**Background**

We build gripper heads for the packing robots of a large food manufacturer. The heads pick up eggs, biscuits, bread, filled bags and single thin sheets. They need a bellows vacuum suction cup of nominal size 20. It is a wearing part that line staff change by hand. Our customer reopens prices every year and counts the spares, so this must be a cheap product. We expect to need 200,000 a year.

**Goals**

- Carry 0.15 kg at 20 kPa below atmosphere, with a factor of two.
- Hold 8.6 N when the line reaches 60 kPa.
- Take up 8 mm of difference in height on faces that slope by up to 15°, without reteaching the robot.
- Press on the goods with no more than 3 N at 8 mm of travel.
- Raise the rated load by at least 8 mm on its own at 20 kPa, to part one sheet from the next.
- Open again by itself when the line is vented.

**Constraints**

- It fits our existing size 20 fittings (M5, G1/8 or 1/8 NPT). Each has a flat shoulder 15 mm across and a stem 5.6 to 6 mm across. The stem's barb is 7 mm across, with its back 5.4 mm below the shoulder.
- It goes on and comes off without tools.
- Free height below the shoulder: 26 mm at most.
- Cups stand at 30 mm centres and must not touch, at rest or in use.
- The goods offer a sealing patch 24 mm across.
- Goods range from -20 to 150 °C. The air around the fitting stays between 0 and 70 °C.
- Surfaces that touch food must comply with Regulation (EC) No 1935/2004.

# The design

**What the cup has to carry and follow**

The rated load weighs 0.15 × 9.81 = 1.5 N, so the factor of two asks for 2.9 N at 20 kPa. The high-vacuum case asks for 8.6 N, and the grip on the fitting must carry that too.

The travel comes from height and slope together. On a 15° face, the edge of a 20 mm lip sits 10 × sin 15° = 2.6 mm from the level of its centre. With 8 mm of height difference, one side must close by 10.6 mm.

**How many folds fit under the shoulder**

The fitting fixes the top 5.4 mm, because the barb has to catch behind the neck. The lip takes 2.4 mm, and the folds share the rest at a pitch of 4 mm, the top one cut short by the roof of the cavity.

Each fold is two thin cones joined by a stiff band 1.2 mm high. Two walls of 0.6 mm folded flat are also 1.2 mm high, so bands and walls close up together. Between bands there is 2.8 mm of travel, and under the lowest band about 3.2 mm once the lip is flat.

- Three folds give 2 × 2.8 + 3.2 = 8.8 mm, short of 10.6 mm.
- Four give 3 × 2.8 + 3.2 = 11.6 mm, in a free height of 23 mm.
- Five would stand 27 mm high, over the limit.

I take four.

**Soft along the axis, round under vacuum**

The crests are 20.2 mm across and the three upper roots 14.4 mm. The mean diameter of 17.3 mm gives an area of 235 mm², so 20 kPa pulls with about 4.7 N.

I estimate the spring rate at 0.17 N/mm with 0.6 mm walls. Closing by 8 mm then takes 1.4 N. Raising the rated load that far takes 1.5 + 1.4 = 2.9 N, which leaves a margin.

A 0.8 mm wall would be sturdier. If stiffness follows the cube of the thickness, as in bending, the rate becomes 0.4 N/mm. Eight millimetres then presses on the goods with 3.2 N, over the limit, and lifting needs all of the 4.7 N. The wall stays at 0.6 mm.

With so thin a wall, the folds tend to go oval before the vacuum area runs out. Depth resists this. The upper folds are 2.9 mm deep outside, with the band as an outer flange. Roots of 15.4 mm would make them 2.4 mm deep and easier to mould, but resistance to going oval falls roughly with the cube of depth, to (2.4/2.9)³ = 57%. I keep the deep folds.

The lowest root is the exception at 15.4 mm, because the work holds the lip round just below it.

**A lip that seals on eggs and sheets**

The lip thins from its root to a rim 0.4 mm high, with a 0.25 mm flat that meets the work first. Its inner face is a cone about 4 mm long. Pressed flat, it spreads to about 21.6 mm, inside the 24 mm patch.

**Keeping the neck on the barb**

A plain bore of 5 mm stretches over the stem and seals there. At 8.6 N, the barb's step from 6 to 7 mm has only 10 mm² to bear on, so the rubber sees about 0.8 MPa. Soft rubber can swell at that pressure and let the barb through.

A neck of solid rubber would be the cheapest answer, but the 15 mm shoulder leaves little room to thicken it. A rigid ring around the neck stops the swelling within that room. The neck is 10.8 mm across inside the ring. A stem of 5.6 to 6 mm squeezes its 2.9 mm wall by 10 to 17%.

The 5.4 mm length divides into a 2.4 mm collar, a 2.1 mm groove for the ring and a 0.9 mm roof, behind which the barb catches.

The ring is a closed hoop. A split one would be easier to fit but would open under the load it is there to take. Moulding the ring into the rubber would save an assembly step, but the rubber is post-cured for hours at 200 °C, which polyamide would not survive.

**Silicone for the body, polyamide for the ring**

Goods at 150 °C rule out nitrile, chloroprene and polyurethane. Silicone of 50 Shore A works from -40 to 200 °C and comes in food-contact grades. It tears more easily than polyurethane, so the corners where the cones meet the bands are rounded to 0.5 mm.

The ring does not touch the goods, and the air around it is at 70 °C at most. PA6, good to 100 °C, suits that air, but heat from the goods through the closed folds is still to be checked. Turned aluminium would work but costs machine time on every piece.

**Getting the body off its core**

The body is compression moulded. The volume is 800 per working day, or 50 pressings in a tool of 16 cavities. Injecting liquid silicone would be quicker, but the tool is dearer and the hollow folds still have to be stripped off a core.

Two mould halves form the outside. A one-piece core, held at both ends, forms the bore, the folds and the lip's sealing face, so no flash crosses either seal. The seam is a ridge up to 0.05 mm high. It starts above the lip's rim, stops short of the bore and is absent in the ring groove.

The core is 17.9 mm across at the crests and must leave through openings of 12 mm. The rubber stretches by 17.9/12 - 1 = 49%, blown off with air. I treat that as the limit, and it is the price of the deep folds.

The ring is injection moulded in a two-plate tool, with 1° of draft. The tool parts on a fine rim at the ring's lower edge. At 14.6 mm, the rim stays 0.2 mm inside the collar all round.

**Buttoning the collar through the ring**

The collar overlaps the ring's bore by 2.1 mm all round, so the ring cannot simply be pushed on. The order is:

1. Mould, trim, post-cure and wash the body.
2. Stand it on a peg and pinch the wetted collar to 9.6 mm across.
3. Hook the ring over the narrow end, slanted at 45° with its lead-in down.
4. Pull the collar through, with an estimated 30 N, and release it. The shoulder pushes the ring home.
5. Check that the ring is level, then test for leaks and full return.

Nothing is glued, and there are no bought parts, cables or hoses. On the line, staff pull the old cup off, wet the stem and push the new one on until the barb passes the roof.

**Check against the brief**

- **0.15 kg at 20 kPa, factor of two:** to be tested. It needs 2.9 N, and I estimate that the folds stay round to about 4 N.
- **8.6 N at 60 kPa:** missed with the folds open, which bear only about 25 kPa. With the folds closed first, it is not shown: I estimate that they part and cave in at about 9.2 N, only 7% above the load, so the margin is thin. Both the closed folds and the grip on the barb are to be tested. Goods that stick must be taken at 20 kPa, and goods that weigh more than about 2.7 N (the 4.7 N at 20 kPa, less 2 N to close the folds) with the cup pressed shut first. That takes the whole 11.6 mm all round, so one taught height cannot do it for goods that differ by 8 mm, nor any height on a 15° face, where the low side stays 2 × 2.6 = 5.2 mm open, and a wall of 0.8 mm would already press too hard. Question to the buyer: are the goods above 2.7 N level, and even enough in height for the cup to be pressed shut without reteaching, and can the line stay at 20 kPa for those that stick?
- **8 mm of height on a 15° slope:** to be tested. The travel is 11.6 mm against 10.6 mm, and the lowest goods may need that last 1 mm as pressing before the low side of the lip seals.
- **Pressing force up to 3 N:** 1.4 N by calculation, to be tested.
- **Lift of 8 mm:** about 11 mm estimated, to be tested.
- **Return when vented:** the rubber is its own spring; to be tested.
- **Fitting and tool-free change:** the sizes match. Push-on and pull-off forces are to be tested.
- **Free height:** met, 23 mm, or 23.05 mm over the seam.
- **30 mm centres:** met at rest, at 20.3 mm over the seam. The closing folds may spread to about 24 mm, to be tested.
- **24 mm patch:** met on a level face, at about 21.6 mm with the lip flat, if the cup lands within 1.2 mm of the patch's centre. On a slope the lip also shifts sideways as it tilts, so that is to be tested.
- **Temperature:** met for the silicone by its rating. The ring is to be tested, because the closed folds, squeezed at 60 kPa, bring it to about 5.5 mm from goods at 150 °C. If it passes 100 °C there, it must be made of aluminium instead.
- **Food contact:** to be tested on the post-cured rubber.
- **Cheap product:** not costed.

The open bellows is also soft sideways, so the robot should lift before it moves across.

The model that follows still has the folds that cave in when held open at 60 kPa. Its release waits for the buyer's answer on the 8.6 N, because a no means new folds.

design.py (build123d, millimetres) builds the pieces and their assembly, and ends with product, the parts list, where each made piece names the folder of its shop programs. Its other words: bodies: what moves as one, the first standing still; joins: how the copies of a body hold; joints: a tree, each at 0 in the pose drawn; holds_by: the pair that keeps a setting, or hand, or load; order: each copy with the way it comes from, and how far; show: about six seconds of the product at work; flexes: a piece that bends as the hinge; part_of: the larger machine; yearly: how many are made in a year; spec: the ratings, loads, sizes and flows of such a product; turn: leaves its place by turning; tools: tool points with their payload.

FILE: design.py
"""Long-bellows vacuum suction cup: a silicone bellows, and the ring that stiffens its neck.

The lip lies on the work at z = 0. Air is drawn out through the bore, the folds close and lift
the work, and the rubber opens them again when the line is vented.
"""

import math

from build123d import *


HEIGHT = 23
LIP_D = 20
COLLAR_D = 15  # seats on the shoulder of a size 20 cup fitting (M5, G1/8 or 1/8 NPT)
BORE_D = 5  # seals on that fitting's barbed stem: one of 5.6 to 6.7 squeezes the neck 10 to 30% against the ring

# Neck
COLLAR_H = 2.4
COLLAR_EDGE_R = 0.3
BORE_EDGE_R = 0.3  # lead-in for the stem
GROOVE_D = 10.8  # the neck inside the ring, which backs the bore against the stem's barb
GROOVE_H = 2.1
GROOVE_R = 0.5  # no notch where the collar is pulled through the ring
SHOULDER_D = 14.8
ROOF_T = 0.9  # flat roof, behind which the stem's barb catches

# Folds: two thin cones and a band each. Their depth keeps them round under vacuum, and the thin wall lets them close
FOLDS = 4
FOLD_PITCH = 4
CREST_D = 20.2
BAND_H = 1.2
BAND_W = 0.8
BAND_EDGE_R = 0.2
BAND_BLEND_R = 0.5  # where a cone meets its band: stretched at every stroke, so no notch
ROOT_D = 13.8  # where the cones meet, before rounding; it leaves an opening of 12
FOLD_R = 0.3  # at the roots and the roof
CREASE_R = 0.2  # inside the crests, which the stroke presses shut
WALL = 0.6

# Lip: thins from the lowest root to its rim
LIP_H = 2.4
LIP_ROOT_D = 15  # the work keeps this root round, so it stays wide: a mouth of 13.4
LIP_RIM_H = 0.4
LIP_LAND = 0.25  # the flat that meets the work first

# Mould seam: over the collar and down both sides, clear of the lip's and the bore's seals; trimmed flash, drawn as an even ridge
SEAM_W = 0.2
SEAM_H = 0.05

# Neck ring
RING_D = 14.4
RING_RIM_H = 0.3  # a fine rim round the lower edge, on whose crest the mould parts
RING_RIM_W = 0.1
RING_BLEND_R = 0.25
RING_EDGE_R = 0.1
RING_LEAD = 0.8  # a cone of 45 degrees that gathers the collar into the bore
RING_BORE_R = GROOVE_R  # no edge to cut the rubber
RING_SLANT = 45  # as it is hooked over the collar
RING_DRAFT = 1

# Use: no motor, cable or sensor; fitting, hose, valve and vacuum source belong to the robot
STROKE = 13  # the folds stack from 11.5 on, and 12 N squeezes the stack to this, 10 high with the neck
SHOW_STROKE = 6.6
TILT = 30  # each way, an estimate; it takes 5.3 of the stroke on the inner side
PAYLOAD_KG = 0.15  # at the working vacuum of 0.2 bar the cup holds twice this, and stays round to about 4 N
VACUUM_BAR = 0.6  # the most, once the folds have closed; held fully open, as by work that sticks, they bear 0.25
HOLD_N = 8.6  # at that vacuum, with the folds closed first; they part and cave in at 9.2

GROOVE_TOP = HEIGHT - COLLAR_H
GROOVE_Z = GROOVE_TOP - GROOVE_H
ROOF_Z = GROOVE_Z - ROOF_T
ROOT_Z = [LIP_H + k * FOLD_PITCH for k in range(FOLDS)]
ROOT_R = [LIP_ROOT_D / 2] + [ROOT_D / 2] * (FOLDS - 1)
CREST_Z = [z + FOLD_PITCH / 2 for z in ROOT_Z]
BAND_R = CREST_D / 2 - BAND_W
SLOPES = [math.atan2((FOLD_PITCH - BAND_H) / 2, BAND_R - r) for r in ROOT_R]
INNER_ROOT_R = [r - WALL / math.sin(slope) for r, slope in zip(ROOT_R, SLOPES)]
INNER_CREST_R = INNER_ROOT_R[-1] + FOLD_PITCH / 2 / math.tan(SLOPES[-1])
ROOF_R = INNER_CREST_R - (ROOF_Z - CREST_Z[-1]) / math.tan(SLOPES[-1])
MOUTH_R = BORE_D / 2 + BORE_EDGE_R + SEAM_H
RING_RIM_R = RING_D / 2 + RING_RIM_W
RING_MID_R = (GROOVE_D + RING_D) / 4


def half_section(corners):
    """A sketch on the XZ plane through corners of (radius, height, rounding)."""
    with BuildSketch(Plane.XZ) as sketch:
        Polygon(*[(r, z) for r, z, _ in corners], align=None)
        for r, z, rounding in corners:
            if rounding:
                fillet(sketch.vertices().sort_by_distance((r, z, 0))[0], rounding)
    return sketch.sketch


def skin_section():
    """The outside of the bellows, from the lip up."""
    corners = [(0, 0, 0), (LIP_D / 2, 0, 0), (LIP_D / 2, LIP_RIM_H, BAND_EDGE_R)]
    for radius, root, crest in zip(ROOT_R, ROOT_Z, CREST_Z):
        under, over = crest - BAND_H / 2, crest + BAND_H / 2
        corners += [
            (radius, root, FOLD_R),
            (BAND_R, under, BAND_BLEND_R),
            (CREST_D / 2, under, BAND_EDGE_R),
            (CREST_D / 2, over, BAND_EDGE_R),
            (BAND_R, over, BAND_BLEND_R),
        ]
    corners += [
        (SHOULDER_D / 2, GROOVE_Z, 0),
        (GROOVE_D / 2, GROOVE_Z, GROOVE_R),
        (GROOVE_D / 2, GROOVE_TOP, GROOVE_R),
        (COLLAR_D / 2, GROOVE_TOP, BAND_EDGE_R),
        (COLLAR_D / 2, HEIGHT, COLLAR_EDGE_R),
        (0, HEIGHT, 0),
    ]
    return half_section(corners)


def air_section():
    """The air's way: the lip's sealing cone, the hollow folds, the roof and the bore."""
    corners = [(0, 0, 0), (LIP_D / 2 - LIP_LAND, 0, 0)]
    for radius, root, crest in zip(INNER_ROOT_R, ROOT_Z, CREST_Z):
        corners += [(radius, root, FOLD_R), (INNER_CREST_R, crest, CREASE_R)]
    corners += [
        (ROOF_R, ROOF_Z, FOLD_R),
        (BORE_D / 2, ROOF_Z, BORE_EDGE_R),
        (BORE_D / 2, HEIGHT, BORE_EDGE_R),
        (MOUTH_R, HEIGHT, 0),
        (MOUTH_R, HEIGHT + SEAM_H, 0),
        (0, HEIGHT + SEAM_H, 0),
    ]
    return half_section(corners)


def seam_section():
    """The outline on the parting plane, a little proud of the skin."""
    with BuildSketch(Plane.XZ) as sketch:
        add(Plane.XZ.to_local_coords(skin_section()))
        offset(amount=SEAM_H)
        with Locations((0, LIP_RIM_H)):
            Rectangle(CREST_D, HEIGHT, align=Align.MIN, mode=Mode.INTERSECT)
        with Locations((0, GROOVE_Z - SEAM_W)):
            Rectangle(CREST_D, GROOVE_H + 3 * SEAM_W, align=Align.MIN, mode=Mode.SUBTRACT)
        mirror(about=Plane.YZ)
    return sketch.sketch


def make_bellows():
    with BuildPart() as bellows:
        revolve(skin_section(), Axis.Z)
        extrude(seam_section(), SEAM_W / 2, both=True)
        revolve(air_section(), Axis.Z, mode=Mode.SUBTRACT)
    return bellows.part


def make_neck_ring():
    lean = math.tan(math.radians(RING_DRAFT))
    above, below = lean * (GROOVE_H - RING_RIM_H), lean * RING_RIM_H
    corners = [
        (GROOVE_D / 2 + lean * (GROOVE_H - RING_LEAD), RING_LEAD, RING_BORE_R),
        (GROOVE_D / 2 + RING_LEAD, 0, RING_BORE_R),
        (RING_RIM_R - below, 0, RING_EDGE_R),
        (RING_RIM_R, RING_RIM_H, 0),
        (RING_D / 2, RING_RIM_H + RING_RIM_W, RING_BLEND_R),
        (RING_D / 2 - above, GROOVE_H, RING_EDGE_R),
        (GROOVE_D / 2, GROOVE_H, RING_BORE_R),
    ]
    with BuildPart() as ring:
        revolve(half_section(corners), Axis.Z)
    return ring.part


if __name__ == "__main__":
    assembly = Compound(children=[
        Location((0, 0, 0)) * make_bellows(),  # Bellows-1
        Location((0, 0, GROOVE_Z)) * make_neck_ring(),  # Neck ring-1
    ])

product = {
    "name": "Long-bellows vacuum suction cup",
    "yearly": 200000,
    "part_of": "vacuum gripper of a pick-and-place robot",
    "pieces": {
        "Bellows": {"folder": "bellows", "material": "silicone", "finish": "#a8483a rubber"},  # 50 Shore A, -40 to 200 C
        "Neck ring": {"folder": "neck_ring", "material": "PA6", "finish": "#e6c850 plastic"},  # to 100 C: only the lip may meet hotter work
    },
    # In use the robot holds collar, neck and ring, and the lip rises with the work.
    "bodies": {"lip": ["Bellows-1"], "neck": ["Neck ring-1"]},
    "joins": [["Neck ring-1", "Bellows-1", "snap"]],
    # Vacuum and the work move the folds, and the rubber brings them back, at about 0.17 N/mm.
    # All four folds share the stroke, tilt toward every side and shift sideways, and the lip spreads flat.
    "joints": [{
        "name": "folds", "type": "turn-slide", "on": "lip", "moves": "neck",
        "at": [0, 0, ROOT_Z[1]], "axis": [0, 0, -1], "about": [0, 1, 0],
        "range": {"slide": [0, STROKE], "turn": [-TILT, TILT]},
        "flexes": "Bellows-1", "holds_by": "load",
    }],
    "tools": [{"on": "Bellows-1", "at": [0, 0, 0], "payload_kg": PAYLOAD_KG}],
    "order": [
        {"put": ["Bellows-1"]},
        # The cup stands on a peg under its roof. One gripper pinches the wetted collar to 9.6 across, with 15 N,
        # and the other hooks the slanted ring, lead-in down, over its narrow end and into the groove.
        # The first then takes that end and pulls the collar 8 through the ring, off the peg, with about 30 N.
        {
            "put": ["Neck ring-1"], "path": [[-COLLAR_D / 2, 0, 0]],
            "turn": {"at": [-RING_MID_R, 0, GROOVE_Z + GROOVE_H / 2], "axis": [0, -1, 0], "angle": RING_SLANT},
        },
    ],
    "show": [
        {"move": {"folds.turn": TILT / 2}, "seconds": 0.8},
        {"move": {"folds.turn": -TILT / 2}, "seconds": 1.2},
        {"move": {"folds.turn": 0, "folds.slide": 2}, "seconds": 0.8},
        {"move": {"folds.slide": SHOW_STROKE}, "seconds": 1.2},
        {"move": {"folds.slide": SHOW_STROKE}, "seconds": 1},
        {"move": {"folds.slide": 0}, "seconds": 1},
    ],
    "spec": {
        "size": [CREST_D, CREST_D, HEIGHT],
        "grams": 2.3,
        "loads": [{"on": "Bellows-1", "newtons": HOLD_N, "way": [0, 0, -1], "at": [0, 0, 0]}],
        "flows": [{"of": "air", "bar": -VACUUM_BAR, "in": [0, 0, LIP_RIM_H], "out": [0, 0, HEIGHT - 1], "bore": BORE_D}],
    },
}
